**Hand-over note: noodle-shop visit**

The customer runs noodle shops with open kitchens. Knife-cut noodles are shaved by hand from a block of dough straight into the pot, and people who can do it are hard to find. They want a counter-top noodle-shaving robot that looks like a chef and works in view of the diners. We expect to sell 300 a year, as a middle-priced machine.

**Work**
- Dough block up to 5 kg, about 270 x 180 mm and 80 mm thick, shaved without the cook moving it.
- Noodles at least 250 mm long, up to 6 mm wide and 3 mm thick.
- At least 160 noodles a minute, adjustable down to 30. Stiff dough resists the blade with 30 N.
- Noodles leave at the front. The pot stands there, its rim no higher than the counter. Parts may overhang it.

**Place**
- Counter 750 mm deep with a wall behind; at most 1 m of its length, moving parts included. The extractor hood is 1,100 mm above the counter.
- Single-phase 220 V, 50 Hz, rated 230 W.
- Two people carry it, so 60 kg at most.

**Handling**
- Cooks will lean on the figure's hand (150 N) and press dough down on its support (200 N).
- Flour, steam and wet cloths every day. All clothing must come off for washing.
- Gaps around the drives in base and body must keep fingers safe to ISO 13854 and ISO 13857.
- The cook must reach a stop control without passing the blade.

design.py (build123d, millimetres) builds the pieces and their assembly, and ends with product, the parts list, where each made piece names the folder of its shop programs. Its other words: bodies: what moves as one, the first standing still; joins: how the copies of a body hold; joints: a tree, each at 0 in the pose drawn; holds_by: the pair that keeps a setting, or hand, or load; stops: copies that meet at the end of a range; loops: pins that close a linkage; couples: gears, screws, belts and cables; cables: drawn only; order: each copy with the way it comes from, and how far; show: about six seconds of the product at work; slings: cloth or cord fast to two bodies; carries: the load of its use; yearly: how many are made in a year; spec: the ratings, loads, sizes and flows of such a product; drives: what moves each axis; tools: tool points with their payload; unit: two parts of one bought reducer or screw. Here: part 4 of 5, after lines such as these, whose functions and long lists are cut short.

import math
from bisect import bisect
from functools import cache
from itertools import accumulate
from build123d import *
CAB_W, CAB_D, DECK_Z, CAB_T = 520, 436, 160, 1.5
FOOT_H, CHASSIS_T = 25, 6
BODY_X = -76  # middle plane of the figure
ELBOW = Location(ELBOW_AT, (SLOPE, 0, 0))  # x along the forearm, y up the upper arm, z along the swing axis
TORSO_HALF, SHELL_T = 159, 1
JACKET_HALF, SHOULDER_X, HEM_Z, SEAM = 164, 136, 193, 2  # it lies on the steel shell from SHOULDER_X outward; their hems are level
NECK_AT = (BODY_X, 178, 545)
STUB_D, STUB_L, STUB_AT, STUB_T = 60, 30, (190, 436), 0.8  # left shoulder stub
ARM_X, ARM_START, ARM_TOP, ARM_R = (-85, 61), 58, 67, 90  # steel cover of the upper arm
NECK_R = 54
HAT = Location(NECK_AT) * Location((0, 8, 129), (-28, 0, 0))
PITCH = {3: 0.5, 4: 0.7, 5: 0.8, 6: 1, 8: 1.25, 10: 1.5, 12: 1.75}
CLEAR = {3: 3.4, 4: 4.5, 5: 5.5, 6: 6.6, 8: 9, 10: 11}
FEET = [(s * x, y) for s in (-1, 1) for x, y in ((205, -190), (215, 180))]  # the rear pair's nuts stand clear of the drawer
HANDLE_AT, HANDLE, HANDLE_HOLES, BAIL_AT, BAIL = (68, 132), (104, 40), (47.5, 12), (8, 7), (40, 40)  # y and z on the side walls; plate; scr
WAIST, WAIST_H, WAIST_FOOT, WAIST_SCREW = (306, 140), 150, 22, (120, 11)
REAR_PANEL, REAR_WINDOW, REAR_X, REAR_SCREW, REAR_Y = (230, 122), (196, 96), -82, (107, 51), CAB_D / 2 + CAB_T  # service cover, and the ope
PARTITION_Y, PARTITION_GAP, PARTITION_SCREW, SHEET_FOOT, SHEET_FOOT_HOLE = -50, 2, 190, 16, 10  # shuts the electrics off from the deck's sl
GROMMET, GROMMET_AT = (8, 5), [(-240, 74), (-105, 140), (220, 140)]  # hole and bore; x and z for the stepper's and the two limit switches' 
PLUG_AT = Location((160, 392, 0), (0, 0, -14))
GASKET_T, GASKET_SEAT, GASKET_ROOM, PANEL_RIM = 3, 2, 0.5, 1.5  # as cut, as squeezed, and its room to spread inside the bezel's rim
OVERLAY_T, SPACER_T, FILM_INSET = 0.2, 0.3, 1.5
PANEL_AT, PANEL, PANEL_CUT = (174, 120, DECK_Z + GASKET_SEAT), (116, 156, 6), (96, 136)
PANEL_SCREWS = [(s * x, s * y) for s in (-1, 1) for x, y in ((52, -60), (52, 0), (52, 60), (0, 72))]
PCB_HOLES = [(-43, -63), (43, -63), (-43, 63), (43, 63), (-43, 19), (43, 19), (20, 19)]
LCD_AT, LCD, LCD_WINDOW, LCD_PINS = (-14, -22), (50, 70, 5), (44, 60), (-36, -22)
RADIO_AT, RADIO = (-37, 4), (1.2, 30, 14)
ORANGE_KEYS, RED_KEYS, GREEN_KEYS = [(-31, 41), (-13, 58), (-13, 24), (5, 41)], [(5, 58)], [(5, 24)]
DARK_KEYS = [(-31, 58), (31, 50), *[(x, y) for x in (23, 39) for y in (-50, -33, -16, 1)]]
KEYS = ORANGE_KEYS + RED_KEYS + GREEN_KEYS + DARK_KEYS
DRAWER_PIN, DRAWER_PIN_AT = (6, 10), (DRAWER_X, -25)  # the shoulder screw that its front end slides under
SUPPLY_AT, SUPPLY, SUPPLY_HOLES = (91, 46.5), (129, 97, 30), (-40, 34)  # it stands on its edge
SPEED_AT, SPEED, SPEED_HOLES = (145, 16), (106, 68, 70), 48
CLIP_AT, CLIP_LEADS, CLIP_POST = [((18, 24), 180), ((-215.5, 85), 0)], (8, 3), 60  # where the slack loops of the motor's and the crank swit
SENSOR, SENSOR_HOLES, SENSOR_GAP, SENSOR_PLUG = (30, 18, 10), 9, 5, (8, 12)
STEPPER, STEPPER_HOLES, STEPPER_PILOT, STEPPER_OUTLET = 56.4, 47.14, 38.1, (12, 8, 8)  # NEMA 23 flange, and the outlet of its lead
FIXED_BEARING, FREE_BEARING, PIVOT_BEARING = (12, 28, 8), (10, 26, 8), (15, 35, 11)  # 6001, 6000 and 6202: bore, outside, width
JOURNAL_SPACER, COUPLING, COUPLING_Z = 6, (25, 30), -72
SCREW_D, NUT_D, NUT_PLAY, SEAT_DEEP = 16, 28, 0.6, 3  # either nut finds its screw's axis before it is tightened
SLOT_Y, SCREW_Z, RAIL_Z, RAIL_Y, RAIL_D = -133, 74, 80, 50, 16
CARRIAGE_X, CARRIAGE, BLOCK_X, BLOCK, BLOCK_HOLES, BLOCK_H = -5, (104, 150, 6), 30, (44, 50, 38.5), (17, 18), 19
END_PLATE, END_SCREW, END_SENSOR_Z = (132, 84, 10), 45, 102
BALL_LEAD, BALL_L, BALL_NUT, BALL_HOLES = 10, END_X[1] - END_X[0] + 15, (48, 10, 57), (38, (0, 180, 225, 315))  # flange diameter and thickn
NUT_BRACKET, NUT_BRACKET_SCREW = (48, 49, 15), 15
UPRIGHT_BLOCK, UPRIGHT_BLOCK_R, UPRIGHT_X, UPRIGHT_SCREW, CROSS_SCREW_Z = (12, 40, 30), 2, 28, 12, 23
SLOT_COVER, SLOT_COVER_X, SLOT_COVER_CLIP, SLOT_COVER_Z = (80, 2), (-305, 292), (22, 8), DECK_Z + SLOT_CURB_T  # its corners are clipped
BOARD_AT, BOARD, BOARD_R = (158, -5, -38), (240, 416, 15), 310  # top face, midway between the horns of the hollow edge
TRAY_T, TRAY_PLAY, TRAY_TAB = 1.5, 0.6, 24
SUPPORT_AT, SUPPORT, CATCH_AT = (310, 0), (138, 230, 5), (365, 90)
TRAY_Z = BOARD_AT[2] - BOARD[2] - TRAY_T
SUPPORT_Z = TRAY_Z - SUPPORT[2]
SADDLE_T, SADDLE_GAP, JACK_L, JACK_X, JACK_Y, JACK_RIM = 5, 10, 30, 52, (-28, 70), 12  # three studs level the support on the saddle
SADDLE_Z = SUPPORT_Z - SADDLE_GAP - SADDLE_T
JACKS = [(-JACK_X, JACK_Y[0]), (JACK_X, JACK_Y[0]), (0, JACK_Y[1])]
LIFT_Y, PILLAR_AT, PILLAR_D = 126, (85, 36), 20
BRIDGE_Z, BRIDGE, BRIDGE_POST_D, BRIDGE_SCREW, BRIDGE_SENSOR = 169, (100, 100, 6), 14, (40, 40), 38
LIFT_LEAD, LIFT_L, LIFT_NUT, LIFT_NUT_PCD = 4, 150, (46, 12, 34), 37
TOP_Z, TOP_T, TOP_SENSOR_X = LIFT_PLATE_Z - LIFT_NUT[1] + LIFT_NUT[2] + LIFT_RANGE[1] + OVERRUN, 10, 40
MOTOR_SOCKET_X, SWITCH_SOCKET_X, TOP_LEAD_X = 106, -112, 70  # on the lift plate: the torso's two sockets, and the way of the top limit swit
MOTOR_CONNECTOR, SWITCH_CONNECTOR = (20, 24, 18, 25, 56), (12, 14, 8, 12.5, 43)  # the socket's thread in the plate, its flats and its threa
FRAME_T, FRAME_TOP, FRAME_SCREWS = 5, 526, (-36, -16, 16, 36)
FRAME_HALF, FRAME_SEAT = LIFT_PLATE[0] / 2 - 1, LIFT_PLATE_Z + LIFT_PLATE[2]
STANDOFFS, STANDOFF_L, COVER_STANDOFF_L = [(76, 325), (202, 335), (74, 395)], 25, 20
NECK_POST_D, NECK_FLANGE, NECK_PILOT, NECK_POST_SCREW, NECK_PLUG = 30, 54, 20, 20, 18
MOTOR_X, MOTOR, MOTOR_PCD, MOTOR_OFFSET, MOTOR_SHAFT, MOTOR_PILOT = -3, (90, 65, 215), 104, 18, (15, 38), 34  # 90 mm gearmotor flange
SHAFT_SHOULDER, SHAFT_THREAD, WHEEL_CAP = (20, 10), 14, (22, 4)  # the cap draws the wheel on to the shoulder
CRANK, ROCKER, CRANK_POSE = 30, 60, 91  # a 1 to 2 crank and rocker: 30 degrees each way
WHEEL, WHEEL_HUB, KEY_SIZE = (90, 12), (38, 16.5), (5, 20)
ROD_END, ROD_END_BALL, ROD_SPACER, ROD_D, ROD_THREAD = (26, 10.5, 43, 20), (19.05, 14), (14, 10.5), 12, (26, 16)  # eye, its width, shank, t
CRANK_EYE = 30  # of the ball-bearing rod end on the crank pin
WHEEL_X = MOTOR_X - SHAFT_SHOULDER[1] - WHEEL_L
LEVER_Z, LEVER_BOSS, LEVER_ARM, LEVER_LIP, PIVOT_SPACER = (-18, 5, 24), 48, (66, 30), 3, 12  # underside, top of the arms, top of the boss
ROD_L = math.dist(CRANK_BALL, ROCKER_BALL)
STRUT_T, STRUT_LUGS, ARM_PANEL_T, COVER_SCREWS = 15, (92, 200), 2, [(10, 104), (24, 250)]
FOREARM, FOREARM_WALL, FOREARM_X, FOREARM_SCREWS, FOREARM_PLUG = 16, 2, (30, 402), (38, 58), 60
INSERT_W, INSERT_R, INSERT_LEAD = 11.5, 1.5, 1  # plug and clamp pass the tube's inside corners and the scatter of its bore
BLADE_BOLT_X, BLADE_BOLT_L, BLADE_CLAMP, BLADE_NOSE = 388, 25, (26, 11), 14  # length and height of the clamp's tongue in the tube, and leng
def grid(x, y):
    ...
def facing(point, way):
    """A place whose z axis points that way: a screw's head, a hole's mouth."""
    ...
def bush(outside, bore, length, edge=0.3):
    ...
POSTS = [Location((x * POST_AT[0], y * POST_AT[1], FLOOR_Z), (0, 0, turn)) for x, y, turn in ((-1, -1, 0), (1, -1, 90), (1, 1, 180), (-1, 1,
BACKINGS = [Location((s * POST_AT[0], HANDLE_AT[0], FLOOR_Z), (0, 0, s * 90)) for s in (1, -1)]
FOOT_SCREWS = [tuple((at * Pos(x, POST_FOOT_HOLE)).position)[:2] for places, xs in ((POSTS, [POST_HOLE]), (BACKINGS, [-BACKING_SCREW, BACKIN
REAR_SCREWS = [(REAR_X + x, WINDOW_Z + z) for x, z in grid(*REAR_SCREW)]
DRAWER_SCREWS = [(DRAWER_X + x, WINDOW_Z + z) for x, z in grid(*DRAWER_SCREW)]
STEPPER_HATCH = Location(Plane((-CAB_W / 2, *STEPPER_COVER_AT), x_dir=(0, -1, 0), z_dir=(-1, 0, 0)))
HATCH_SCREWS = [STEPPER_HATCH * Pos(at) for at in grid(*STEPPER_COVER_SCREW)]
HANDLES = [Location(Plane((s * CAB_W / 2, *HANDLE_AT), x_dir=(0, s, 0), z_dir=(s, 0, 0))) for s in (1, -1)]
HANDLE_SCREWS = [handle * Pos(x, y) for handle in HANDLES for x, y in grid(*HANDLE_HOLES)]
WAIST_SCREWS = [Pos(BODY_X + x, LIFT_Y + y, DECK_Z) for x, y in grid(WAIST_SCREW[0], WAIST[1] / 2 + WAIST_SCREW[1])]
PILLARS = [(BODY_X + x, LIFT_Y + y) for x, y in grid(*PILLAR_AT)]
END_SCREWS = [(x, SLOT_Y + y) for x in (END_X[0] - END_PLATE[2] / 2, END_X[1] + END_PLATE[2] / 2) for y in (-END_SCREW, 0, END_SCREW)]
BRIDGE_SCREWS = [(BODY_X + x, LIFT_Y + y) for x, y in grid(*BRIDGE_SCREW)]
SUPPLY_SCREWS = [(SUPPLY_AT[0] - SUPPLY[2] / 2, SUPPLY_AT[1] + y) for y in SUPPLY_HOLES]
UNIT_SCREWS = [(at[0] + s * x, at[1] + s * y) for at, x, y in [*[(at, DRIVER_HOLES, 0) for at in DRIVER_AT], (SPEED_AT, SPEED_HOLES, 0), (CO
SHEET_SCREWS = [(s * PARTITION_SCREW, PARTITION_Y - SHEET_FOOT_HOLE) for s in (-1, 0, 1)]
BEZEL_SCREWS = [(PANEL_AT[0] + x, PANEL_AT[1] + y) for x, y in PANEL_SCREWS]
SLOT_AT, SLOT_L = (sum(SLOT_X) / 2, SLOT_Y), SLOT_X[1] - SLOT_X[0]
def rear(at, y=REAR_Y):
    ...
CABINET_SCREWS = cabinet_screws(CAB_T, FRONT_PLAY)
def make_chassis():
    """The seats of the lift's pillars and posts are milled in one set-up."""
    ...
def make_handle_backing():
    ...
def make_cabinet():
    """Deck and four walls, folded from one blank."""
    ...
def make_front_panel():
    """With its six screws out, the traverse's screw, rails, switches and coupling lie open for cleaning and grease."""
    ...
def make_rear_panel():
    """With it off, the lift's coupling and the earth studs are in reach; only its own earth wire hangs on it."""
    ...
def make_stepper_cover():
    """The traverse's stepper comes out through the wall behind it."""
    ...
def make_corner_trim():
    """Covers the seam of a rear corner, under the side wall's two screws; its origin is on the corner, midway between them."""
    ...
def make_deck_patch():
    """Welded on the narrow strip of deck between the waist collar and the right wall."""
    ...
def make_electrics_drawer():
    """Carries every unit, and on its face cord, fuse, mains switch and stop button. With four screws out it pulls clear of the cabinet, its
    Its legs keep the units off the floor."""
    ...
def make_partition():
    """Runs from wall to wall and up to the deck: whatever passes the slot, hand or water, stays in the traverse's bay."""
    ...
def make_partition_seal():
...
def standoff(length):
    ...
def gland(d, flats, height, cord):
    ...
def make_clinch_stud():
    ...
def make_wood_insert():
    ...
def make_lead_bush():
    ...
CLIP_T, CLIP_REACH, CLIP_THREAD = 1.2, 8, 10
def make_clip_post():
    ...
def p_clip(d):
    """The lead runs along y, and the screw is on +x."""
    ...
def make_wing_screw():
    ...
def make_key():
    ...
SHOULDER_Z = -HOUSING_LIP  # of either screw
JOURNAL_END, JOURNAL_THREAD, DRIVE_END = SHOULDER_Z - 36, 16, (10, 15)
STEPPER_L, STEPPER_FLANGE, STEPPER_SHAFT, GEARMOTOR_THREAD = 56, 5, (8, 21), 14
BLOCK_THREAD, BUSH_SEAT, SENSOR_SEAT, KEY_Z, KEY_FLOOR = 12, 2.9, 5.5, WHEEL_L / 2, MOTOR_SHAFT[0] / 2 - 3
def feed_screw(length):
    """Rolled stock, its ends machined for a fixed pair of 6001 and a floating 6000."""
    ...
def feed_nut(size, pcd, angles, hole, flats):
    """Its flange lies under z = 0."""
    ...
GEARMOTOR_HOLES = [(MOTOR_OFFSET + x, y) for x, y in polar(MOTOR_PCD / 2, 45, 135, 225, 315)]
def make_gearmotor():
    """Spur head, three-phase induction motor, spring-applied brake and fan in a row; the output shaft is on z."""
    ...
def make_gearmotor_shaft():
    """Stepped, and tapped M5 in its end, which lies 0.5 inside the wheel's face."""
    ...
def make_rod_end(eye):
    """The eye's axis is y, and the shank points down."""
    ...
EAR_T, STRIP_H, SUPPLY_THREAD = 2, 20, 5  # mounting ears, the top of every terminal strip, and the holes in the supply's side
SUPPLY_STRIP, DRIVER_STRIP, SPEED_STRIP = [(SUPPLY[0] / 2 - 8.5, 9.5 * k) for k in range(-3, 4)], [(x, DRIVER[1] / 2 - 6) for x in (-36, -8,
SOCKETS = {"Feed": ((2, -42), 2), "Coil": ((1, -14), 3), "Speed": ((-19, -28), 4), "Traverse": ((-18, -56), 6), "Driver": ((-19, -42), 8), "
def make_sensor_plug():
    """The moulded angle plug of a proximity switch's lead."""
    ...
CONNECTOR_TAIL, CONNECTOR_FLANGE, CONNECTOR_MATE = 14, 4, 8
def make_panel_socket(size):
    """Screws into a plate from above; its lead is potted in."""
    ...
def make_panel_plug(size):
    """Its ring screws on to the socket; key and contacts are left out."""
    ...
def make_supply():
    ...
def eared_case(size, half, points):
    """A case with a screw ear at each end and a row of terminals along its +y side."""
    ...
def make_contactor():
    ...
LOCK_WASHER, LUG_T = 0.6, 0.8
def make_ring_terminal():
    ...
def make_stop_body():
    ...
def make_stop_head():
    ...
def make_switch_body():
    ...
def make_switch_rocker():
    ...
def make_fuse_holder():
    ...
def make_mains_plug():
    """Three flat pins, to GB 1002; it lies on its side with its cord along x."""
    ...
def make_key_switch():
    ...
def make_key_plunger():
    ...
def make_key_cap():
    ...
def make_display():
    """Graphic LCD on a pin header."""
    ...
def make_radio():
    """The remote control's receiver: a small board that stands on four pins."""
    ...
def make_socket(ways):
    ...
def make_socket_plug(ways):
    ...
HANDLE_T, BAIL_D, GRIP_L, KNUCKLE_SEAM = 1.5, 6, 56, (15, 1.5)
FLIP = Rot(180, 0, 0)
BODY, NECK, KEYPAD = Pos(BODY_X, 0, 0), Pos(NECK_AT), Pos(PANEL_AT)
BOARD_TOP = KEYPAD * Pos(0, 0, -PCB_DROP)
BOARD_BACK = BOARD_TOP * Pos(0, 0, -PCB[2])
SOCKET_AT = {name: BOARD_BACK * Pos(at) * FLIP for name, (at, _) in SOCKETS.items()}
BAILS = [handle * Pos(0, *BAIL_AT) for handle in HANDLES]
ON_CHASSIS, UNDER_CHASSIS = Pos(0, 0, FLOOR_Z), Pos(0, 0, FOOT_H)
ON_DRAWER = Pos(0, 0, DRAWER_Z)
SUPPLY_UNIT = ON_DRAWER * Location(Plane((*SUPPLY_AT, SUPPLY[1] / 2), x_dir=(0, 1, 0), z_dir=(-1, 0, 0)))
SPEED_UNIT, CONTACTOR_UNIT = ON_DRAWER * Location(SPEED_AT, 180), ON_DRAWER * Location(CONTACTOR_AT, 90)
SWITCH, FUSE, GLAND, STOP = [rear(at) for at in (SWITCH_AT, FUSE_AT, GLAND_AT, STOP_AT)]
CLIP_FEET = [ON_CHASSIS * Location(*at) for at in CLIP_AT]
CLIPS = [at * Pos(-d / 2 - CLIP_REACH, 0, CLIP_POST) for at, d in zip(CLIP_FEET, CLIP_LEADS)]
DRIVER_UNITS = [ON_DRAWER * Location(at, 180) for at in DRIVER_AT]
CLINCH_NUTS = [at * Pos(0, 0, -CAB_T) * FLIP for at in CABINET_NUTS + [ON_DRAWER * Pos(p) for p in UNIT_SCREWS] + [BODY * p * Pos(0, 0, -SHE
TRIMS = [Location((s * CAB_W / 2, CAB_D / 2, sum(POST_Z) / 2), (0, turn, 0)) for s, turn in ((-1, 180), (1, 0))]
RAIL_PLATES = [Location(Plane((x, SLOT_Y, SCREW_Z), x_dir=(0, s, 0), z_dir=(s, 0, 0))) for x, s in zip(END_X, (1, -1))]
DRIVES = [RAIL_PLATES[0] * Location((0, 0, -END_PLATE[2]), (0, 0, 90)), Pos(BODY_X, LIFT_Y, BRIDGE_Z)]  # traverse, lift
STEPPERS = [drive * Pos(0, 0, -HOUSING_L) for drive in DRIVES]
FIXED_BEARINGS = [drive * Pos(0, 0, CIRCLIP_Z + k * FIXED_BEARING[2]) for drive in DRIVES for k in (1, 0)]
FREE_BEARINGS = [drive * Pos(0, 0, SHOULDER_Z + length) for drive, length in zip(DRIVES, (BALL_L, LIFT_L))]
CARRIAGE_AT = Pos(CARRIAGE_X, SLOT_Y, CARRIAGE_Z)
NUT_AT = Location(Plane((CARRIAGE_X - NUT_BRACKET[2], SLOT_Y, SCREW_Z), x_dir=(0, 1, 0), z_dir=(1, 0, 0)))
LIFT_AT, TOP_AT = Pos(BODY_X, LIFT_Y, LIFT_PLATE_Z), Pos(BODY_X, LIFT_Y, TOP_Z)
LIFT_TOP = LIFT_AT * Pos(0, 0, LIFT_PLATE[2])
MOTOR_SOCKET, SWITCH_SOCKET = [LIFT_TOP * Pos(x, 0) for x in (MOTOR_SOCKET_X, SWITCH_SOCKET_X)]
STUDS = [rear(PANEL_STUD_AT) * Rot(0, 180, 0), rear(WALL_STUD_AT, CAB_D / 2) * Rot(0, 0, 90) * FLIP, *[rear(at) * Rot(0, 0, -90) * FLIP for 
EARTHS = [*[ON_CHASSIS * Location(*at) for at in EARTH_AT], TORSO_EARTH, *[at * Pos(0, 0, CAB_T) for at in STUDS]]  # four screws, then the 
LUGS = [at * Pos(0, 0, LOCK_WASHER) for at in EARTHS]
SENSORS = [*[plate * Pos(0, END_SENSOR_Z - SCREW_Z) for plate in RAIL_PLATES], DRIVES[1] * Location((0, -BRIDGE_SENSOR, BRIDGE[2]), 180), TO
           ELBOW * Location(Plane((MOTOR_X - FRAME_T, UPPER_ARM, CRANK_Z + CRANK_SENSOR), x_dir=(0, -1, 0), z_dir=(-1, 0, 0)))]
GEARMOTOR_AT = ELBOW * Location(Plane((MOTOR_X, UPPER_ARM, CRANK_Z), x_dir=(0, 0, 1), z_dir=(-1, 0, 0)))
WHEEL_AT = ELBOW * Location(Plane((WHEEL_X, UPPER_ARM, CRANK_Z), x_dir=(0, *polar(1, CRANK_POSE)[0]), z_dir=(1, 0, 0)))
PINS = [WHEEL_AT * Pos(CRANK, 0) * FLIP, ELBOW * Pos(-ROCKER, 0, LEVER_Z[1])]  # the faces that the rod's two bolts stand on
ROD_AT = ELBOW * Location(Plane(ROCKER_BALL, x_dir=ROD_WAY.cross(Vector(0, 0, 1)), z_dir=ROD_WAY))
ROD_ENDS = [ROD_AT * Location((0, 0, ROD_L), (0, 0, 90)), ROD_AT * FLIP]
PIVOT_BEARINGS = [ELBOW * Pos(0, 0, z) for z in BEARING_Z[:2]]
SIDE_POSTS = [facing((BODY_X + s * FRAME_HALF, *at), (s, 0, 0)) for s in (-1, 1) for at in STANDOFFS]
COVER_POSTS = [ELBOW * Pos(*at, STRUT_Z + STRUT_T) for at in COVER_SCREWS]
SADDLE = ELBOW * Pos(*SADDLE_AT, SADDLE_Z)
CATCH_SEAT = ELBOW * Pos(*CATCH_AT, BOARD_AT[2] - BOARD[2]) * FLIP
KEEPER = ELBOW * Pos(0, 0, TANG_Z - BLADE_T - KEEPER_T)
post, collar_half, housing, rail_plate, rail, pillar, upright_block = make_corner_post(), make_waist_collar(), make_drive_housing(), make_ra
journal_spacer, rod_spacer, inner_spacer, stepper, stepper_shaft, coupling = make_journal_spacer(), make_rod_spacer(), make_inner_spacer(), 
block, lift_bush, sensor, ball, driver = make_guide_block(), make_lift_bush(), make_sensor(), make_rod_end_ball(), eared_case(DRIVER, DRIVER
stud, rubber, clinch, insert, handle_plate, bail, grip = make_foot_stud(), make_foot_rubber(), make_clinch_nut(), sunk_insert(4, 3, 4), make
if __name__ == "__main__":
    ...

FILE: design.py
    frame_leg, bridge_post, backing, clinch_stud, lug, clip_post, key_plunger = make_frame_leg(), make_bridge_post(), make_handle_backing(), make_clinch_stud(), make_ring_terminal(), make_clip_post(), make_key_plunger()
    key_switch, key_cap, button, eye, iris, lash = make_key_switch(), make_key_cap(), make_button(), make_eye(), make_iris(), make_eyelash()
    flange_bolt, curb, grommet, jack_stud, thumb_screw, waist_screw = make_flange_bolt(), make_waist_curb(), make_grommet(), make_jack_stud(), make_thumb_screw(), hexagon_bolt(4, 8, 7, 2.8)
    trim, sensor_plug = make_corner_trim(), make_sensor_plug()
    socket, plug = [{name: make(ways) for name, (_, ways) in SOCKETS.items()} for make in (make_socket, make_socket_plug)]
    assembly = Compound(children=[
        UNDER_CHASSIS * make_chassis(),  # Chassis-1
        *[at * post for at in POSTS],  # Corner post
        *[at * backing for at in BACKINGS],  # Handle backing
        *[UNDER_CHASSIS * Pos(at) * FLIP * flange_bolt for at in FOOT_SCREWS],  # Post screw
        *[UNDER_CHASSIS * Pos(at) * stud for at in FEET],  # Foot stud
        *[UNDER_CHASSIS * Pos(at) * rubber for at in FEET],  # Foot
        *[ON_CHASSIS * Pos(at) * nut(8, 13, 6.8) for at in FEET],  # Foot nut
        Location() * make_cabinet(),  # Cabinet-1
        Location() * make_front_panel(),  # Front panel-1
        *[at * trim for at in TRIMS],  # Corner trim
        Pos(2 * CAB_T - CAB_W / 2, LIFT_Y, DECK_Z) * make_deck_patch(),  # Deck patch-1
        Pos(*SLOT_AT, DECK_Z) * make_slot_curb(),  # Slot curb-1
        *[at * flange_bolt for at in CABINET_SCREWS],  # Cabinet screw
        *[at * clinch for at in CLINCH_NUTS],  # Clinch nut
        Pos(0, REAR_Y, 0) * make_rear_panel(),  # Rear panel-1
        *[rear(at) * button_screw(4, 8) for at in REAR_SCREWS],  # Rear screw
        STEPPER_HATCH * make_stepper_cover(),  # Stepper cover-1
        *[at * Pos(0, 0, CAB_T) * button_screw(4, 6) for at in HATCH_SCREWS],  # Hatch screw
        Location() * make_partition(),  # Partition-1
        Location() * make_partition_seal(),  # Partition seal-1
        *[rear(at, PARTITION_Y) * grommet for at in GROMMET_AT],  # Grommet
        *[ON_CHASSIS * Pos(*at, CAB_T) * pan_screw(4, 6) for at in SHEET_SCREWS],  # Sheet screw
        Location() * make_electrics_drawer(),  # Electrics drawer-1
        *[rear(at) * button_screw(4, 8) for at in DRAWER_SCREWS],  # Drawer screw
        ON_CHASSIS * Pos(DRAWER_PIN_AT) * make_shoulder_screw(),  # Drawer shoulder screw-1
        *[at * handle_plate for at in HANDLES],  # Handle plate
        *[at * bail for at in BAILS],  # Handle bail
        *[at * Location((-GRIP_L / 2, -BAIL[1], 0), (0, 90, 0)) * grip for at in BAILS],  # Handle grip
        *[at * Pos(0, 0, HANDLE_T) * button_screw(4, 8) for at in HANDLE_SCREWS],  # Handle screw
        *[Location((BODY_X, LIFT_Y, DECK_Z), (0, 0, turn)) * Pos(0, -WAIST[1] / 2) * collar_half for turn in (0, 180)],  # Waist collar
        *[at * Pos(0, 0, CAB_T) * waist_screw for at in WAIST_SCREWS],  # Waist screw
        *[Location((BODY_X, LIFT_Y, DECK_Z), (0, 0, turn)) * curb for turn in (0, 180)],  # Waist curb
        KEYPAD * make_panel_bezel(),  # Panel bezel-1
        KEYPAD * Pos(0, 0, PANEL[2]) * make_panel_spacer(),  # Panel spacer-1
        KEYPAD * Pos(0, 0, PANEL[2] + SPACER_T) * make_panel_overlay(),  # Panel overlay-1
        KEYPAD * Pos(0, 0, -GASKET_T) * make_panel_gasket(),  # Panel gasket-1
        *[at * FLIP * insert for at in [BOARD_TOP * Pos(p) for p in PCB_HOLES] + [KEYPAD * Pos(p) for p in PANEL_SCREWS]],  # Bezel insert
        BOARD_BACK * make_controller_board(),  # Controller board-1
        *[BOARD_BACK * Pos(at) * FLIP * pan_screw(3, 6) for at in PCB_HOLES],  # Board screw
        *[Pos(*at, DECK_Z - CAB_T) * FLIP * thumb_screw for at in BEZEL_SCREWS],  # Bezel screw
        *[BOARD_TOP * Pos(at) * key_switch for at in KEYS],  # Key switch
        *[BOARD_TOP * Pos(at) * key_plunger for at in KEYS],  # Key plunger
        *[BOARD_TOP * Pos(at) * key_cap for at in ORANGE_KEYS],  # Jog key
        *[BOARD_TOP * Pos(at) * key_cap for at in RED_KEYS],  # Pause key
        *[BOARD_TOP * Pos(at) * key_cap for at in GREEN_KEYS],  # Start key
        *[BOARD_TOP * Pos(at) * key_cap for at in DARK_KEYS],  # Setting key
        BOARD_TOP * Pos(LCD_AT) * make_display(),  # Display-1
        BOARD_BACK * Pos(RADIO_AT) * FLIP * make_radio(),  # Radio receiver-1
        SOCKET_AT["Feed"] * socket["Feed"],  # Feed socket-1
        SOCKET_AT["Feed"] * plug["Feed"],  # Feed plug-1
        SOCKET_AT["Coil"] * socket["Coil"],  # Coil socket-1
        SOCKET_AT["Coil"] * plug["Coil"],  # Coil plug-1
        SOCKET_AT["Speed"] * socket["Speed"],  # Speed socket-1
        SOCKET_AT["Speed"] * plug["Speed"],  # Speed plug-1
        SOCKET_AT["Traverse"] * socket["Traverse"],  # Traverse socket-1
        SOCKET_AT["Traverse"] * plug["Traverse"],  # Traverse plug-1
        SOCKET_AT["Driver"] * socket["Driver"],  # Driver socket-1
        SOCKET_AT["Driver"] * plug["Driver"],  # Driver plug-1
        SOCKET_AT["Lift"] * socket["Lift"],  # Lift socket-1
        SOCKET_AT["Lift"] * plug["Lift"],  # Lift plug-1
        STOP * make_stop_body(),  # Stop button body-1
        STOP * make_stop_head(),  # Stop button head-1
        STOP * Pos(0, 0, -CAB_T) * FLIP * bush(29, 22, 6, 0),  # Stop button ring-1
        SWITCH * make_switch_body(),  # Mains switch-1
        SWITCH * make_switch_rocker(),  # Mains switch rocker-1
        FUSE * make_fuse_holder(),  # Fuse holder-1
        FUSE * Pos(0, 0, -CAB_T) * FLIP * nut(12, 18, 6),  # Fuse holder nut-1
        GLAND * gland(16, 19, 25, 8.2),  # Cord gland-1
        GLAND * Pos(0, 0, -CAB_T) * FLIP * nut(16, 22, 5),  # Gland nut-1
        PLUG_AT * make_mains_plug(),  # Mains plug-1
        SUPPLY_UNIT * make_supply(),  # Power supply-1
        *[ON_DRAWER * Pos(*at, -CAB_T) * FLIP * pan_screw(3, 5) for at in SUPPLY_SCREWS],  # Supply screw
        *[at * driver for at in DRIVER_UNITS],  # Stepper driver
        SPEED_UNIT * eared_case(SPEED, SPEED_HOLES, SPEED_STRIP),  # Speed controller-1
        CONTACTOR_UNIT * make_contactor(),  # Contactor-1
        *[ON_DRAWER * Pos(*at, EAR_T) * pan_screw(4, 8) for at in UNIT_SCREWS],  # Unit screw
        *[at * bush(10, 5.3, LOCK_WASHER, 0) for at in EARTHS],  # Earth washer
        *[at * lug for at in LUGS],  # Earth terminal
        *[at * Pos(0, 0, LUG_T) * cap_screw(5, 8) for at in LUGS[:-len(STUDS)]],  # Earth screw
        *[at * clinch_stud for at in STUDS],  # Earth stud
        *[at * Pos(0, 0, LUG_T) * nut(5, 8, 4.7) for at in LUGS[-len(STUDS):]],  # Earth nut
        *[at * clip_post for at in CLIP_FEET],  # Clip post
        CLIPS[0] * p_clip(CLIP_LEADS[0]),  # Motor lead clip-1
        CLIPS[1] * p_clip(CLIP_LEADS[1]),  # Switch lead clip-1
        *[at * pan_screw(4, 12) for at in [p * Pos(0, 0, -CHASSIS_T) * FLIP for p in CLIP_FEET] + [p * Pos(0, 0, CLIP_POST + 2 * CLIP_T + 0.2) for p in CLIP_FEET]],  # Clip screw
        *[at * housing for at in DRIVES],  # Drive housing
        *[at * bearing_ring(FIXED_BEARING, True) for at in FIXED_BEARINGS],  # Fixed bearing outer
        *[at * bearing_ring(FIXED_BEARING, False) for at in FIXED_BEARINGS],  # Fixed bearing inner
        *[at * Pos(0, 0, CIRCLIP_Z - 1.2) * circlip(29.4, -2.9, -4.8, 1.2) for at in DRIVES],  # Housing circlip
        *[at * Pos(0, 0, CIRCLIP_Z - JOURNAL_SPACER) * journal_spacer for at in DRIVES],  # Journal spacer
        *[at * Pos(0, 0, CIRCLIP_Z - JOURNAL_SPACER) * FLIP * nut(12, 19, 12) for at in DRIVES],  # Journal nut
        *[at * Pos(0, 0, COUPLING_Z) * coupling for at in DRIVES],  # Coupling
        *[at * stepper for at in STEPPERS],  # Stepper
        *[at * stepper_shaft for at in STEPPERS],  # Stepper shaft
        *[at * Pos(*p, -STEPPER_FLANGE) * FLIP * cap_screw(5, 16) for at in STEPPERS for p in grid(STEPPER_HOLES / 2, STEPPER_HOLES / 2)],  # Stepper screw
        *[at * bearing_ring(FREE_BEARING, True) for at in FREE_BEARINGS],  # Floating bearing outer
        *[at * bearing_ring(FREE_BEARING, False) for at in FREE_BEARINGS],  # Floating bearing inner
        *[at * Pos(0, 0, FREE_BEARING[2]) * circlip(9.6, 1.8, 3.3, 1) for at in FREE_BEARINGS],  # Screw circlip
        *[at * sensor for at in SENSORS],  # Proximity switch
        *[at * sensor_plug for at in SENSORS],  # Proximity plug
        *[at * Pos(s * SENSOR_HOLES, 0, SENSOR_SEAT) * cap_screw(3, 10) for at in SENSORS for s in (-1, 1)],  # Switch screw
        *[at * rail_plate for at in RAIL_PLATES],  # Rail plate
        *[UNDER_CHASSIS * Pos(at) * FLIP * cap_screw(5, 16) for at in END_SCREWS],  # Rail plate screw
        *[RAIL_PLATES[0] * Pos(at) * cap_screw(5, 20) for at in HOUSING_SCREWS],  # Traverse housing screw
        *[RAIL_PLATES[0] * Pos(s * RAIL_Y, RAIL_Z - SCREW_Z, -SEAT_DEEP) * rail for s in (-1, 1)],  # Rail
        *[at * Pos(s * RAIL_Y, RAIL_Z - SCREW_Z, -END_PLATE[2]) * FLIP * cap_screw(8, 20) for at in RAIL_PLATES for s in (-1, 1)],  # Rail screw
        DRIVES[0] * feed_screw(BALL_L),  # Ball screw-1
        NUT_AT * feed_nut(BALL_NUT, BALL_HOLES[0], (45, 135, *BALL_HOLES[1]), CLEAR[5], 40),  # Ball nut-1
        NUT_AT * make_nut_bracket(),  # Nut bracket-1
        *[NUT_AT * Pos(*at, -BALL_NUT[1]) * FLIP * cap_screw(5, 20) for at in NUT_SCREWS],  # Ball nut screw
        CARRIAGE_AT * make_carriage(),  # Carriage-1
        *[CARRIAGE_AT * Pos(at) * block for at in grid(BLOCK_X, RAIL_Y)],  # Guide block
        *[CARRIAGE_AT * Pos(*at, CARRIAGE[2]) * cap_screw(5, 16) for at in BLOCK_SCREWS + [(-NUT_BRACKET[2] / 2, s * NUT_BRACKET_SCREW) for s in (-1, 1)]],  # Carriage screw
        *[CARRIAGE_AT * Pos(s * UPRIGHT_X, 0, CARRIAGE[2]) * upright_block for s in (-1, 1)],  # Upright block
        *[CARRIAGE_AT * Pos(at) * FLIP * cap_screw(5, 16) for at in grid(UPRIGHT_X, UPRIGHT_SCREW)],  # Upright screw
        CARRIAGE_AT * Pos(0, 0, CARRIAGE[2]) * make_upright(),  # Upright-1
        CARRIAGE_AT * Pos(0, 0, CARRIAGE[2]) * make_rear_upright(),  # Rear upright-1
        *[CARRIAGE_AT * facing((s * UPRIGHT_X, UPRIGHT_FACES[0], CARRIAGE[2] + CROSS_SCREW_Z), (0, -1, 0)) * cap_screw(5, 50) for s in (-1, 1)],  # Cross screw
        Pos(CARRIAGE_X, SLOT_Y, SLOT_COVER_Z) * make_slot_cover(),  # Slot cover-1
        ELBOW * Pos(*SUPPORT_AT, SUPPORT_Z) * make_board_support(),  # Board support-1
        SADDLE * make_saddle(),  # Saddle-1
        *[SADDLE * Pos(*at, TRAY_Z - SADDLE_Z) * jack_stud for at in JACKS],  # Jack stud
        *[SADDLE * Pos(*at, z) * nut(8, 13, 4) for z in (SADDLE_T, -4) for at in JACKS],  # Jack nut
        ELBOW * Pos(*BOARD_AT[:2], TRAY_Z) * make_tray(),  # Tray-1
        ELBOW * Pos(BOARD_AT) * make_dough_board(),  # Dough board-1
        CATCH_SEAT * make_wood_insert(),  # Board insert-1
        CATCH_SEAT * Pos(0, 0, TRAY_T + SUPPORT[2]) * make_wing_screw(),  # Board catch-1
        *[ON_CHASSIS * Pos(*at, -SEAT_DEEP) * bridge_post for at in BRIDGE_SCREWS],  # Bridge post
        DRIVES[1] * make_lift_bridge(),  # Lift bridge-1
        *[at * cap_screw(6, 12) for at in [UNDER_CHASSIS * Pos(p) * FLIP for p in BRIDGE_SCREWS] + [Pos(*p, BRIDGE_Z + BRIDGE[2]) for p in BRIDGE_SCREWS]],  # Bridge screw
        *[DRIVES[1] * Pos(*at, BRIDGE[2]) * cap_screw(5, 16) for at in HOUSING_SCREWS],  # Lift housing screw
        DRIVES[1] * feed_screw(LIFT_L),  # Lift screw-1
        LIFT_AT * feed_nut(LIFT_NUT, LIFT_NUT_PCD, (45, 135, 225, 315), 5, LIFT_NUT[0] + 1),  # Lift nut-1
        *[LIFT_TOP * Pos(at) * cap_screw(5, 20) for at in LIFT_NUT_SCREWS],  # Lift nut screw
        *[ON_CHASSIS * Pos(*at, -SEAT_DEEP) * pillar for at in PILLARS],  # Pillar
        *[at * cap_screw(10, 20) for at in [UNDER_CHASSIS * Pos(p) * FLIP for p in PILLARS] + [Pos(*p, TOP_Z + TOP_T) for p in PILLARS]],  # Pillar screw
        TOP_AT * make_top_plate(),  # Top plate-1
        LIFT_AT * make_lift_plate(),  # Lift plate-1
        *[LIFT_TOP * Pos(at) * lift_bush for at in grid(*PILLAR_AT)],  # Lift bush
        *[LIFT_TOP * Pos(*at, BUSH_SEAT) * cap_screw(5, 12) for at in BUSH_SCREWS],  # Bush screw
        MOTOR_SOCKET * make_panel_socket(MOTOR_CONNECTOR),  # Motor socket-1
        MOTOR_SOCKET * make_panel_plug(MOTOR_CONNECTOR),  # Motor plug-1
        SWITCH_SOCKET * make_panel_socket(SWITCH_CONNECTOR),  # Pulse socket-1
        SWITCH_SOCKET * make_panel_plug(SWITCH_CONNECTOR),  # Pulse plug-1
        LIFT_TOP * Pos(TOP_LEAD_X, 0) * make_lead_bush(),  # Lead bush-1
        *[BODY * Pos(x, 0, 0) * frame_leg for x in (-FRAME_HALF, FRAME_HALF - FRAME_T)],  # Frame leg
        Pos(*NECK_AT[:2], FRAME_TOP) * make_frame_top(),  # Frame top-1
        *[LIFT_AT * at * cap_screw(5, 16) for at in frame_screws((-FRAME_HALF, FRAME_HALF))],  # Frame screw
        NECK * make_neck_post(),  # Neck post-1
        *[Pos(BODY_X + s * NECK_POST_SCREW, NECK_AT[1], FRAME_TOP - FRAME_T) * FLIP * cap_screw(6, 16) for s in (-1, 1)],  # Neck screw
        *[at * standoff(STANDOFF_L) for at in SIDE_POSTS],  # Shell standoff
        *[at * Pos(0, 0, STANDOFF_L + SHELL_T) * button_screw(5, 8) for at in SIDE_POSTS],  # Shell screw
        BODY * make_torso_wrapper(),  # Torso wrapper-1
        BODY * make_hem_guard(),  # Hem guard-1
        *[BODY * at * button_screw(4, 6) for at in HEM_SCREWS],  # Hem screw
        BODY * Pos(TORSO_HALF - SHELL_T, 0, 0) * make_torso_side_left(),  # Torso side left-1
        BODY * Pos(-TORSO_HALF, 0, 0) * make_torso_side_right(),  # Torso side right-1
        BODY * Location((TORSO_HALF, *STUB_AT), (0, 90, 0)) * make_shoulder_stub(),  # Shoulder stub-1
        ELBOW * make_shoulder_bracket(),  # Shoulder bracket-1
        ELBOW * Pos(0, 0, STRUT_Z) * make_arm_strut(),  # Arm strut-1
        ELBOW * make_arm_wrapper(),  # Arm wrapper-1

        ELBOW * Pos(ARM_X[0], 0, 0) * make_arm_side_outer(),  # Arm side outer-1
        ELBOW * Pos(ARM_X[1] - ARM_PANEL_T, 0, 0) * make_arm_side_inner(),  # Arm side inner-1
        *[at * standoff(COVER_STANDOFF_L) for at in COVER_POSTS],  # Cover standoff
        *[at * Pos(0, 0, COVER_STANDOFF_L + SHELL_T) * button_screw(5, 8) for at in COVER_POSTS],  # Cover screw
        GEARMOTOR_AT * make_gearmotor(),  # Gearmotor-1
        WHEEL_AT * make_gearmotor_shaft(),  # Gearmotor shaft-1
        *[GEARMOTOR_AT * Pos(*at, FRAME_T) * cap_screw(6, 16) for at in GEARMOTOR_HOLES],  # Gearmotor screw
        WHEEL_AT * Location(Plane((-KEY_FLOOR, 0, KEY_Z), x_dir=(0, 0, 1), z_dir=(-1, 0, 0))) * make_key(),  # Key-1
        WHEEL_AT * make_crank_wheel(),  # Crank wheel-1
        WHEEL_AT * FLIP * make_wheel_cap(),  # Wheel cap-1
        WHEEL_AT * FLIP * Pos(0, 0, WHEEL_CAP[1]) * sunk_screw(5, 16),  # Wheel cap screw-1
        WHEEL_AT * facing((-KEY_FLOOR - KEY_SIZE[0] - 8, 0, SET_SCREW_Z), (-1, 0, 0)) * set_screw(6, 8),  # Set screw-1
        *[at * rod_spacer for at in PINS],  # Rod spacer
        PINS[0] * Pos(0, 0, ROD_SPACER[1] + ROD_END_BALL[1] / 2) * ball,  # Crank rod end ring-1
        PINS[1] * Pos(0, 0, ROD_SPACER[1] + ROD_END_BALL[1] / 2) * ball,  # Rod end ball-1
        PINS[0] * Pos(0, 0, ROD_SPACER[1] + ROD_END_BALL[1]) * cap_screw(10, 45),  # Crank bolt-1
        WHEEL_AT * Pos(CRANK, 0, WHEEL[1]) * nut(10, 16, 8.4),  # Crank pin nut-1
        PINS[1] * Pos(0, 0, ROD_SPACER[1] + ROD_END_BALL[1]) * cap_screw(10, 55),  # Rocker bolt-1
        ELBOW * Pos(-ROCKER, 0, LEVER_Z[0]) * FLIP * nut(10, 16, 5),  # Rocker pin nut-1
        ROD_ENDS[0] * make_rod_end(CRANK_EYE),  # Crank rod end-1
        ROD_ENDS[1] * make_rod_end(ROD_END[0]),  # Rod end-1
        *[at * Pos(0, 0, -ROD_END[2]) * FLIP * nut(10, 16, 5) for at in ROD_ENDS],  # Rod nut
        ROD_AT * Pos(0, 0, (ROD_L - ROD_BAR) / 2) * make_connecting_rod(),  # Connecting rod-1
        PIVOT_BEARINGS[0] * make_pivot_pin(),  # Pivot pin-1
        *[at * bearing_ring(PIVOT_BEARING, True) for at in PIVOT_BEARINGS],  # Pivot bearing outer
        *[at * bearing_ring(PIVOT_BEARING, False) for at in PIVOT_BEARINGS],  # Pivot bearing inner
        *[at * Pos(0, 0, PIVOT_BEARING[2]) * inner_spacer for at in PIVOT_BEARINGS],  # Inner spacer
        PIVOT_BEARINGS[0] * Pos(0, 0, PIVOT_BEARING[2]) * make_outer_spacer(),  # Outer spacer-1
        ELBOW * Pos(0, 0, LEVER_GROOVE) * circlip(37, -3.4, -5.4, 1.5),  # Lever circlip-1
        ELBOW * Pos(0, 0, STRUT_Z + STRUT_T) * bush(24, 13, 2.5, 0),  # Pivot washer-1
        ELBOW * Pos(0, 0, STRUT_Z + STRUT_T + 2.5) * nut(12, 18, 14.4),  # Pivot nut-1
        ELBOW * make_elbow_lever(),  # Elbow lever-1
        ELBOW * make_forearm_tube(),  # Forearm tube-1
        ELBOW * Pos(FOREARM_X[0], 0, INSERT_W / 2 + FOREARM_WALL - FOREARM / 2) * make_forearm_plug(),  # Forearm plug-1
        *[ELBOW * Pos(x, 0, FOREARM / 2) * cap_screw(6, 35) for x in FOREARM_SCREWS],  # Forearm screw
        *[ELBOW * Pos(x, 0, LEVER_Z[0]) * FLIP * nut(6, 10, 7) for x in FOREARM_SCREWS],  # Forearm nut
        ELBOW * make_blade_clamp(),  # Blade clamp-1
        ELBOW * make_blade(),  # Blade-1
        KEEPER * Pos(BLADE_SCREWS[0][0], 0) * make_blade_keeper(),  # Blade keeper-1
        *[KEEPER * Pos(at) * FLIP * button_screw(4, 10) for at in BLADE_SCREWS],  # Blade screw
        ELBOW * Pos(BLADE_BOLT_X, 0, FOREARM_WALL - FOREARM / 2 + BLADE_BOLT_L) * hexagon_bolt(6, BLADE_BOLT_L, 10, 4),  # Blade bolt-1
        ELBOW * Pos(BLADE_BOLT_X, 0, FOREARM / 2) * nut(6, 10, 3),  # Blade nut-1
        ELBOW * make_hand(),  # Hand-1
        NECK * make_head(),  # Head-1
        NECK * make_neck_plug(),  # Neck plug-1
        NECK * facing((0, NECK_R, NECK_PLUG / 2), (0, 1, 0)) * button_screw(5, 50),  # Head screw-1
        *[NECK * at * eye for at in EYES],  # Eye
        *[NECK * at * iris for at in EYES],  # Iris
        *[NECK * at * lash for at in EYES],  # Eyelash
        BODY * make_jacket_front(),  # Jacket front-1
        BODY * make_jacket_underlap(),  # Jacket underlap-1
        BODY * make_jacket_back(),  # Jacket back-1
        BODY * make_jacket_left_side(),  # Jacket left side-1
        BODY * make_jacket_right_front(),  # Jacket right front-1
        BODY * make_jacket_right_back(),  # Jacket right back-1
        BODY * make_collar(),  # Collar-1
        BODY * make_piping(),  # Piping-1
        *[BODY * at * button for at in BUTTONS],  # Button
        BODY * Pos(JACKET_HALF, 0, 0) * make_left_sleeve(),  # Left sleeve-1
        ELBOW * make_sleeve(),  # Sleeve-1
        ELBOW * make_under_sleeve(),  # Under sleeve-1
        ELBOW * make_oversleeve_elbow(),  # Oversleeve elbow-1
        ELBOW * make_oversleeve_forearm(),  # Oversleeve forearm-1
        ELBOW * make_cuff(),  # Cuff-1
        HAT * make_hat_band(),  # Hat band-1
        HAT * make_hat_stripe(),  # Hat stripe-1
        HAT * make_hat_crown(),  # Hat crown-1
    ])


# ================================================================ product
def made(name, material, finish, **more):
    return {name: {"folder": name.lower().replace(" ", "_"), "material": material, "finish": finish, **more}}


def standard(size, *names, **more):
    return {name: {"bought": size, **more} for name in names}


def unit(what, *parts):
    """parts: name, material, finish, grams, and its threads."""
    return {name: {"bought": what, "material": material, "finish": finish, "grams": grams, **({"threads": threads} if threads else {})} for name, material, finish, grams, *threads in parts}


def thread(d, start, end, at=(0, 0), male=False, pitch=None):
    return {"male": male, "d": d, "pitch": pitch or PITCH[d], "from": [*at, start], "to": [*at, end]}


def connector(name, size, rating, socket_grams, plug_grams):
    body, _, mate, *_ = size
    ring = CONNECTOR_FLANGE + 1, CONNECTOR_FLANGE + CONNECTOR_MATE
    return {**unit(f"keyed circular panel socket, {rating}, body M{body} x 1.5", (f"{name} socket", "brass", "nickel", socket_grams, thread(body, 0, -CONNECTOR_TAIL, male=True, pitch=1.5), thread(mate, *ring, male=True, pitch=1))),
            **unit(f"keyed circular cable plug with cable clamp, {rating}", (f"{name} plug", "zinc alloy", "nickel", plug_grams, thread(mate, *ring, pitch=1)))}


def no(name, first, last=None):
    """Copies of a piece by their numbers: the first so many, or from first to last."""
    return [f"{name}-{k}" for k in (range(1, first + 1) if last is None else range(first, last + 1))]


def each(number, *names):
    return [f"{name}-{number}" for name in names]


def point(place, *offset):
    return list((place * Pos(*offset)).position if offset else place.position)


def way(place, *direction):
    return list(Vector(point(place, *direction)) - place.position)


def put(names, direction=None, travel=40, **more):
    step = {"put": [names] if isinstance(names, str) else names, **more}
    return {**step, "from": list(direction), "travel": travel} if direction else step


def group(name, *steps):
    return {"group": name, "steps": list(steps)}


def cable(d, finish, *corners, bend=3.5):
    """A run through corners that are rounded to bend diameters; a body's name among them says what carries the points after it."""
    body, points = "frame", []
    for corner in corners:
        if isinstance(corner, str):
            body = corner
        else:
            points.append((body, Vector(*corner)))
    ways = [(b - a).normalized() for (_, a), (_, b) in zip(points, points[1:])]
    through = [[points[0][0], list(points[0][1]), list(ways[0])]]
    for (body, p), a, b in zip(points[1:], ways, ways[1:]):
        back = bend * d * math.tan(math.radians(a.get_angle(b)) / 2)
        through += [[body, list(p - a * back), list(a)], [body, list(p + b * back), list(b)]] if back > 0.1 else [[body, list(p), list(a)]]
    return {"d": d, "finish": finish, "through": through + [[points[-1][0], list(points[-1][1]), list(ways[-1])]]}


def arch(a, z, *rest):
    """Corners from a up or down to the height z, through the points in plan, and on to the last of rest."""
    *via, b = rest
    return [a, (*a[:2], z), *[(*p, z) for p in via], (*b[:2], z), b]


STAINLESS, STEEL, ALUMINIUM, SHAFTING = "stainless steel 304", "mild steel S235", "aluminium 6061-T6", "hardened shaft steel"
PAINT, WHITE, RED, GREEN = "dark grey paint", "white fabric", "#b5182f fabric", "#0f6b2c fabric"
JOURNAL = thread(12, JOURNAL_END, JOURNAL_END + JOURNAL_THREAD, male=True, pitch=1)
ROD_END_THREAD = thread(10, -ROD_END[2], ROD_END[3] - ROD_END[2])
JACKET = ("Jacket front", "Jacket underlap", "Jacket back", "Jacket left side", "Jacket right front", "Jacket right back")
PIECES = {
    **made("Chassis", STEEL, PAINT), **made("Corner post", STEEL, PAINT), **made("Handle backing", STEEL, PAINT),
    **made("Cabinet", STAINLESS, "stainless steel"), **made("Rear panel", STAINLESS, "stainless steel"), **made("Waist collar", STAINLESS, "stainless steel"),
    **{k: v for name in ("Front panel", "Partition", "Electrics drawer", "Stepper cover", "Corner trim", "Deck patch", "Slot curb", "Waist curb", "Hem guard", "Saddle", "Upright", "Rear upright")
       for k, v in made(name, STAINLESS, "stainless steel").items()},
    **made("Panel overlay", "PET", "clear", flexible=True), **made("Panel spacer", "PET", "#1c1d20 plastic"), **made("Panel gasket", "foam", "black rubber"),
    **made("Panel bezel", "PA12", "#1c1d20 paint"), **made("Controller board", "FR4", "green"),
    **made("Drive housing", ALUMINIUM, "aluminium"), **made("Journal spacer", "free-cutting steel 11SMnPb30", "blackened steel"), **made("Rail", SHAFTING, "chrome"), **made("Rail plate", ALUMINIUM, "aluminium"),
    **made("Carriage", STEEL, "zinc steel"), **made("Nut bracket", ALUMINIUM, "aluminium"), **made("Upright block", ALUMINIUM, "aluminium"), **made("Board support", STAINLESS, "stainless steel"),
    **made("Tray", STAINLESS, "stainless steel"),
    **made("Dough board", "plywood", "#e6e0cc paint"),
    **made("Slot cover", "rubber NBR", "#8d9096 plastic"),  # food-grade belting; its fabric ply is left out
    **made("Pillar", SHAFTING, "bright steel"), **made("Bridge post", "free-cutting steel 11SMnPb30", "blackened steel"), **made("Lift bridge", STEEL, "zinc steel"), **made("Lift plate", STEEL, "zinc steel"), **made("Top plate", ALUMINIUM, "aluminium"),
    **made("Frame leg", STEEL, PAINT), **made("Frame top", STEEL, PAINT), **made("Neck post", ALUMINIUM, "aluminium"), **made("Shoulder bracket", STEEL, PAINT), **made("Arm strut", STEEL, PAINT),
    **made("Arm side inner", STEEL, PAINT),
    **{k: v for name in ("Torso wrapper", "Torso side left", "Torso side right", "Shoulder stub", "Arm wrapper", "Arm side outer", "Forearm tube", "Forearm plug") for k, v in made(name, STAINLESS, "stainless steel").items()},
    **made("Blade clamp", STAINLESS, "blackened steel"), **made("Blade keeper", STAINLESS, "stainless steel"),
    **made("Crank wheel", "steel C45", "blackened steel"), **made("Connecting rod", "steel C45", "blackened steel"), **made("Pivot pin", "steel C45", "blackened steel"),
    **{k: v for name in ("Rod spacer", "Inner spacer", "Outer spacer") for k, v in made(name, "free-cutting steel 11SMnPb30", "blackened steel").items()},
    **made("Elbow lever", ALUMINIUM, "aluminium"), **made("Blade", "stainless steel 420", "blackened steel"), **made("Neck plug", "plywood", "plywood"),
    **made("Hand", "foam", "#e4dcc0 plastic"),  # polyurethane with a closed, washable skin
    **made("Head", "PVC", "#e9c6a8 plastic"),  # ears and nostrils have no undercuts
    **{k: v for name in (*JACKET, "Sleeve", "Under sleeve", "Left sleeve", "Hat band", "Hat crown") for k, v in made(name, "fabric", WHITE).items()},
    **made("Collar", "fabric", RED), **made("Piping", "fabric", RED), **made("Hat stripe", "fabric", RED), **made("Cuff", "fabric", "#e8566a fabric"),
    **made("Oversleeve elbow", "fabric", GREEN), **made("Oversleeve forearm", "fabric", GREEN),

    **standard("ISO4762 M3x10", "Switch screw"), **standard("ISO4762 M5x8", "Earth screw"), **standard("ISO4762 M5x12", "Bush screw"),
    **standard("ISO4762 M5x16", "Stepper screw", "Rail plate screw", "Carriage screw", "Upright screw", "Lift housing screw", "Frame screw"),
    **standard("ISO4762 M5x20", "Traverse housing screw", "Ball nut screw", "Lift nut screw"), **standard("ISO7380 M5x50", "Head screw"), **standard("ISO4762 M5x50", "Cross screw", finish="stainless steel"),
    **standard("ISO4762 M6x12", "Bridge screw"), **standard("ISO4762 M6x16", "Neck screw"), **standard("ISO4762 M6x35", "Forearm screw"), **standard("ISO4762 M8x20", "Rail screw"), **standard("ISO4762 M10x20", "Pillar screw"),
    **standard("ISO4762 M6x16", "Gearmotor screw"), **standard("ISO4026 M6x8", "Set screw"), **standard("ISO10642 M5x16", "Wheel cap screw"),  # all go in with thread locker
    **standard("ISO4762 M10x45", "Crank bolt"), **standard("ISO4762 M10x55", "Rocker bolt"), **standard("ISO4035 M10", "Rod nut", "Rocker pin nut"),
    **standard("ISO4032 M10", "Crank pin nut"),  # passes 3 from the crank's proximity switch
    **standard("ISO4032 M8", "Foot nut"), **standard("ISO4032 M5", "Earth nut"), **standard("ISO7040 M6", "Forearm nut"),
    **standard("ROD M8x30", "Jack stud", material=STAINLESS, finish="stainless steel"), **standard("ISO4035 M8", "Jack nut", finish="stainless steel"), **standard("ISO4017 M4x8", "Waist screw", finish="stainless steel"),
    **standard("ISO7380 M4x8", "Handle screw", "Rear screw", "Drawer screw", finish="stainless steel"), **standard("ISO7380 M4x6", "Hatch screw", "Hem screw", finish="stainless steel"),
    **standard("ISO7380 M5x8", "Shell screw", "Cover screw", finish="stainless steel"),
    **standard("ISO7045 M3x5", "Supply screw"),  # the supply's side takes 5, and no more
    **standard("ISO7045 M3x6", "Board screw"), **standard("ISO7045 M4x6", "Sheet screw"), **standard("ISO7045 M4x8", "Unit screw"), **standard("ISO7045 M4x12", "Clip screw"),
    **standard("ISO4017 M6x25", "Blade bolt", finish="stainless steel"), **standard("ISO4035 M6", "Blade nut", finish="stainless steel"),
    **standard("ISO7380 M4x10", "Blade screw", finish="stainless steel"),  # with a locking patch
    **standard("ISO4035 M12x1", "Fuse holder nut"), **standard("ISO7040 M12", "Pivot nut"), **standard("ISO7089 M12", "Pivot washer"), **standard("INSERT M3x4", "Bezel insert"),
    **standard("CLINCH M4", "Clinch nut"), **standard("STUD M5x12", "Earth stud"),  # the hardened kind, for stainless sheet
    **standard("BEARING 6001", "Fixed bearing outer", "Fixed bearing inner"), **standard("BEARING 6000", "Floating bearing outer", "Floating bearing inner"), **standard("BEARING 6202", "Pivot bearing outer", "Pivot bearing inner"),
    **standard("GLAND M16", "Cord gland"),
    **connector("Motor", MOTOR_CONNECTOR, "10 ways with leading earth, 250 V 5 A", 45, 60), **connector("Pulse", SWITCH_CONNECTOR, "3 ways, 60 V 3 A", 10, 7),
    **unit("knurled thumb screw M3 x 8, with collar, head 8 x 16", ("Bezel screw", "stainless steel", "stainless steel", 5, thread(3, 0, -8, male=True))),
    **unit("shoulder screw 6 x 10, M5, ISO 7379, 12.9", ("Drawer shoulder screw", "alloy steel 12.9", "blackened steel", 5.9, thread(5, -2.4, -9.5, male=True))),
    **unit("hex flange bolt M5 x 10, class 8.8, zinc plated, DIN 6921", ("Post screw", "steel, class 8.8", "zinc steel", 4.2, thread(5, -1.6, -10, male=True))),
    **unit("hex flange bolt M5 x 10, stainless A2, DIN 6921", ("Cabinet screw", "stainless steel", "stainless steel", 4.2, thread(5, -1.6, -10, male=True))),
    **unit("shaft-end washer GB/T 891, 22 x 4, countersunk for M5", ("Wheel cap", "steel", "blackened steel", 10)),
    "Grommet": {"bought": "rubber grommet for an 8 mm hole, 8 x 5, 1.5 mm panel", "material": "rubber", "finish": "black rubber", "grams": 0.6, "flexible": True},
    **unit("self-adhesive closed-cell EPDM sponge strip 10 x 6, 1.3 m", ("Partition seal", "foam", "black rubber", 11)),
    **unit("lock nut for a cable gland M16 x 1.5", ("Gland nut", "PA6", "black plastic", 2, thread(16, 0, 5, pitch=1.5))),
    **unit("self-locking nut DIN 985 M12 x 1, 19 across flats, 12 high", ("Journal nut", "zinc steel", "zinc steel", 16, thread(12, 0, 12, pitch=1))),
    **unit("serrated lock washer DIN 6798 A 5.3, 10 x 0.6", ("Earth washer", "spring steel", "zinc steel", 0.25)),
    **unit("hexagon standoff M4 x 60, female-female, 7 across flats, brass", ("Clip post", "brass", "brass", 20, thread(4, 0, CLIP_THREAD), thread(4, CLIP_POST, CLIP_POST - CLIP_THREAD))),
    **unit("nylon P-clip 8 mm, 10 wide, M4, black", ("Motor lead clip", "PA6", "black plastic", 0.7)), **unit("nylon P-clip 3 mm, 10 wide, M4, black", ("Switch lead clip", "PA6", "black plastic", 0.5)),
    **unit("flanged plain bush 8 x 10 x 10, flange 15, plastic", ("Lead bush", "PA6", "dark grey plastic", 0.55)),
    **unit("bore circlip DIN 472 28 x 1.2, groove 29.4 x 1.3", ("Housing circlip", "spring steel", "blackened steel", 1.8)),
    **unit("bore circlip DIN 472 35 x 1.5, groove 37 x 1.6", ("Lever circlip", "spring steel", "blackened steel", 3.5)),
    **unit("shaft circlip DIN 471 10 x 1, groove 9.6 x 1.1", ("Screw circlip", "spring steel", "blackened steel", 0.4)),
    **unit("parallel key DIN6885 A 5 x 5 x 20, steel C45", ("Key", "steel C45", "bright steel", 3.7)),
    **unit("brass hexagon spacer M5 x 25 with an 8 mm stud", ("Shell standoff", "brass", "brass", 11, thread(5, 0, -8, male=True), thread(5, STANDOFF_L, STANDOFF_L - 10))),
    **unit("brass hexagon spacer M5 x 20 with an 8 mm stud", ("Cover standoff", "brass", "brass", 9, thread(5, 0, -8, male=True), thread(5, COVER_STANDOFF_L, COVER_STANDOFF_L - 10))),
    **unit("wing screw M5 x 16, DIN 316, stainless", ("Board catch", "stainless steel", "stainless steel", 8, thread(5, 0, -16, male=True))),
    **unit("flush screw-in nut for wood, M5, 10 long, 10 over its self-cutting thread", ("Board insert", "zinc alloy", "zinc", 1, thread(5, -3.5, -10), thread(10, 0, -10, male=True, pitch=-3))),
    **unit("rubber machine foot 40 x 25 on an M8 x 23 stud, 70 kg", ("Foot stud", "zinc steel", "zinc steel", 25, thread(8, 0, 23, male=True)), ("Foot", "rubber", "black rubber", 29)),
    **unit("folding case handle 104 x 40, stops at 90 degrees, 50 kg", ("Handle plate", "stainless steel", "chrome", 60), ("Handle bail", "stainless steel", "chrome", 42), ("Handle grip", "rubber", "black rubber", 9)),
    **unit("ball screw and nut 16 x 10, thread 350 long, 10.8 kN", ("Ball screw", "bearing steel", "bright steel", 560, JOURNAL, thread(SCREW_D, SHOULDER_Z, SHOULDER_Z + BALL_L, male=True, pitch=BALL_LEAD)),
           ("Ball nut", "bearing steel", "grey steel", 240, thread(SCREW_D, -BALL_NUT[1], BALL_NUT[2] - BALL_NUT[1], pitch=BALL_LEAD))),
    **unit("trapezoidal lead screw Tr16 x 4, thread 150 long, with flanged bronze nut, self-locking", ("Lift screw", "steel C45", "bright steel", 250, JOURNAL, thread(SCREW_D, SHOULDER_Z, SHOULDER_Z + LIFT_L, male=True, pitch=LIFT_LEAD)),
           ("Lift nut", "bronze", "bronze", 230, thread(SCREW_D, -LIFT_NUT[1], LIFT_NUT[2] - LIFT_NUT[1], pitch=LIFT_LEAD), *[thread(5, 0, -LIFT_NUT[1], at) for at in LIFT_NUT_SCREWS])),
    **unit("NEMA stepper motor 23, 56 x 56, round shaft 8, 1.2 N m, 2.8 A", ("Stepper", "laminated steel", "black paint", 680), ("Stepper shaft", "steel", "bright steel", 24)),
    **unit("jaw coupling 25 x 30 with clamp hubs, bores 8 and 10, 5 N m", ("Coupling", "aluminium", "aluminium", 35)),
    **unit("linear ball bush in a block, SC16UU, 770 N", ("Guide block", "aluminium", "aluminium", 200, *[thread(5, 0, -BLOCK_THREAD, at) for at in grid(*BLOCK_HOLES)])),
    **unit("linear ball bush 20 x 32 x 80, long, flanged, 1400 N", ("Lift bush", "bearing steel", "bright steel", 260)),
    **unit("three-phase induction gear motor 220 V 180 W, 90 frame, 1400 rpm, 7.5 to 1, with spring-applied brake 2 N m, gear that bears 15 N m, separately fed fan and thermal cut-out",
           ("Gearmotor", "aluminium", "grey paint", 6000, *[thread(6, 0, -GEARMOTOR_THREAD, at) for at in GEARMOTOR_HOLES]),
           ("Gearmotor shaft", "steel", "bright steel", 155, thread(5, MOTOR_X - WHEEL_X - MOTOR_SHAFT[1], MOTOR_X - WHEEL_X - MOTOR_SHAFT[1] + SHAFT_THREAD))),
    **unit("spherical rod end SI10T/K, female M10, PTFE-lined, maintenance-free, tilts 13 degrees, 14 kN", ("Rod end", "zinc steel", "zinc steel", 55, ROD_END_THREAD), ("Rod end ball", "bearing steel", "chrome", 17)),
    **unit("rod end BRF10 with sealed self-aligning ball bearing, greased for life, female M10, tilts 8 degrees, 1200 rpm", ("Crank rod end", "zinc steel", "zinc steel", 62, ROD_END_THREAD),
           ("Crank rod end ring", "bearing steel", "chrome", 17)),  # its balls are left out
    **unit("enclosed power supply 24 V 108 W, 4.5 A, 129 x 97 x 30", ("Power supply", "aluminium", "aluminium", 340,
           *[{**thread(3, 0, 0), "from": [x, SUPPLY[1] / 2, SUPPLY[2] / 2], "to": [x, SUPPLY[1] / 2 - SUPPLY_THREAD, SUPPLY[2] / 2]} for x in SUPPLY_HOLES])),
    **unit("microstep driver 9 to 42 V, 4 A peak, step and direction inputs", ("Stepper driver", "aluminium", "black paint", 200)),
    **unit("speed controller: sensorless vector inverter 0.2 kW, 220 V single phase in, three phases 1.6 A out, with brake relay, isolated 0 to 5 V set-point and run inputs, and a latching alarm",
           ("Speed controller", "ABS V0", "grey plastic", 550)),
    **unit("two-pole contactor 250 V 16 A, coil 24 V 2 W", ("Contactor", "PA6", "light grey plastic", 110)),
    **unit("flat inductive proximity switch 30 x 18 x 10 with plug-in lead, 24 V, NPN, normally closed, range 5, IP67", ("Proximity switch", "PBT", "orange plastic", 12), ("Proximity plug", "PVC", "black plastic", 1.5)),
    **unit("crimp ring terminal M5, 0.5-1.5 mm2", ("Earth terminal", "copper", "tin", 0.6)),
    **unit("emergency stop button 22 mm, 40 mm head, twist release, 2 NC, 10 A", ("Stop button body", "PA6", "black plastic", 30, thread(22, 0, -16, male=True, pitch=1.5)), ("Stop button head", "PC", "red plastic", 14)),
    **unit("fixing ring M22 x 1.5", ("Stop button ring", "PA6", "black plastic", 2, thread(22, 0, 6, pitch=1.5))),
    **unit("two-pole mains rocker switch 250 V 16 A, for a 28.5 x 22 cut-out", ("Mains switch", "PA6", "black plastic", 11), ("Mains switch rocker", "PC", "red plastic", 4)),
    **unit("panel fuse holder M12 with fuse 5 x 20, 250 V, T 5 A", ("Fuse holder", "PA6", "black plastic", 7, thread(12, 0, -12, male=True, pitch=1))),
    **unit("three-pin mains plug GB 1002, 250 V 10 A, with earth", ("Mains plug", "PVC", "#1fae4b plastic", 45)),
    **unit("tactile switch 6 x 6 x 7.3, through-hole, square head, 12 V 50 mA", ("Key switch", "PA6", "black plastic", 0.25), ("Key plunger", "PA6", "black plastic", 0.05)),
    **{k: v for name, colour in (("Jog key", "#d9662b"), ("Pause key", "#b8322a"), ("Start key", "#2f7a55"), ("Setting key", "#34363b")) for k, v in unit("square key cap 13 x 13", (name, "ABS", f"{colour} plastic", 0.9)).items()},
    **unit("graphic LCD module 128 x 64 dots, 70 x 50, serial, 5 V 0.3 W", ("Display", "glass", "#66716f plastic", 30)),
    **unit("radio receiver module 433 MHz, 30 x 14, 5 V 6 mA", ("Radio receiver", "FR4", "green plastic", 3)),  # its hand-held remote control is left out
    **{k: v for name, (_, ways) in SOCKETS.items() for k, v in unit(f"JST {'VH' if ways == 2 else 'XH'} header and keyed plug, {ways} ways, {10 if ways == 2 else 3} A",
                                                                    (f"{name} socket", "PA6", "white plastic", round(0.12 * ways + 0.2, 1)), (f"{name} plug", "PA6", "white plastic", round(0.1 * ways + 0.2, 1))).items()},
    **unit("mannequin eye, 36 wide, with iris and lashes", ("Eye", "acrylic", "white plastic", 2), ("Iris", "acrylic", "#2a1a12 plastic", 0.5), ("Eyelash", "PBT", "black plastic", 0.5)),
    **unit("four-hole jacket button 23", ("Button", "polyester", "#b5182f plastic", 1.5)),
}

UP, DOWN, LEFT, RIGHT, FRONT, BACK = (0, 0, 1), (0, 0, -1), (1, 0, 0), (-1, 0, 0), (0, -1, 0), (0, 1, 0)
ARM_UP, ARM_DOWN, ARM_FRONT = way(ELBOW, 0, 0, 1), way(ELBOW, 0, 0, -1), way(ELBOW, 0, -1, 0)
KEY_CAPS = no("Jog key", len(ORANGE_KEYS)) + no("Pause key", len(RED_KEYS)) + no("Start key", len(GREEN_KEYS)) + no("Setting key", len(DARK_KEYS))
DECK_NUTS, REAR_NUTS, HATCH_NUTS, UNIT_NUTS, HEM_NUTS = [no("Clinch nut", *span) for span in ((1, 4), (5, 12), (13, 16), (17, 24), (25, 27))]
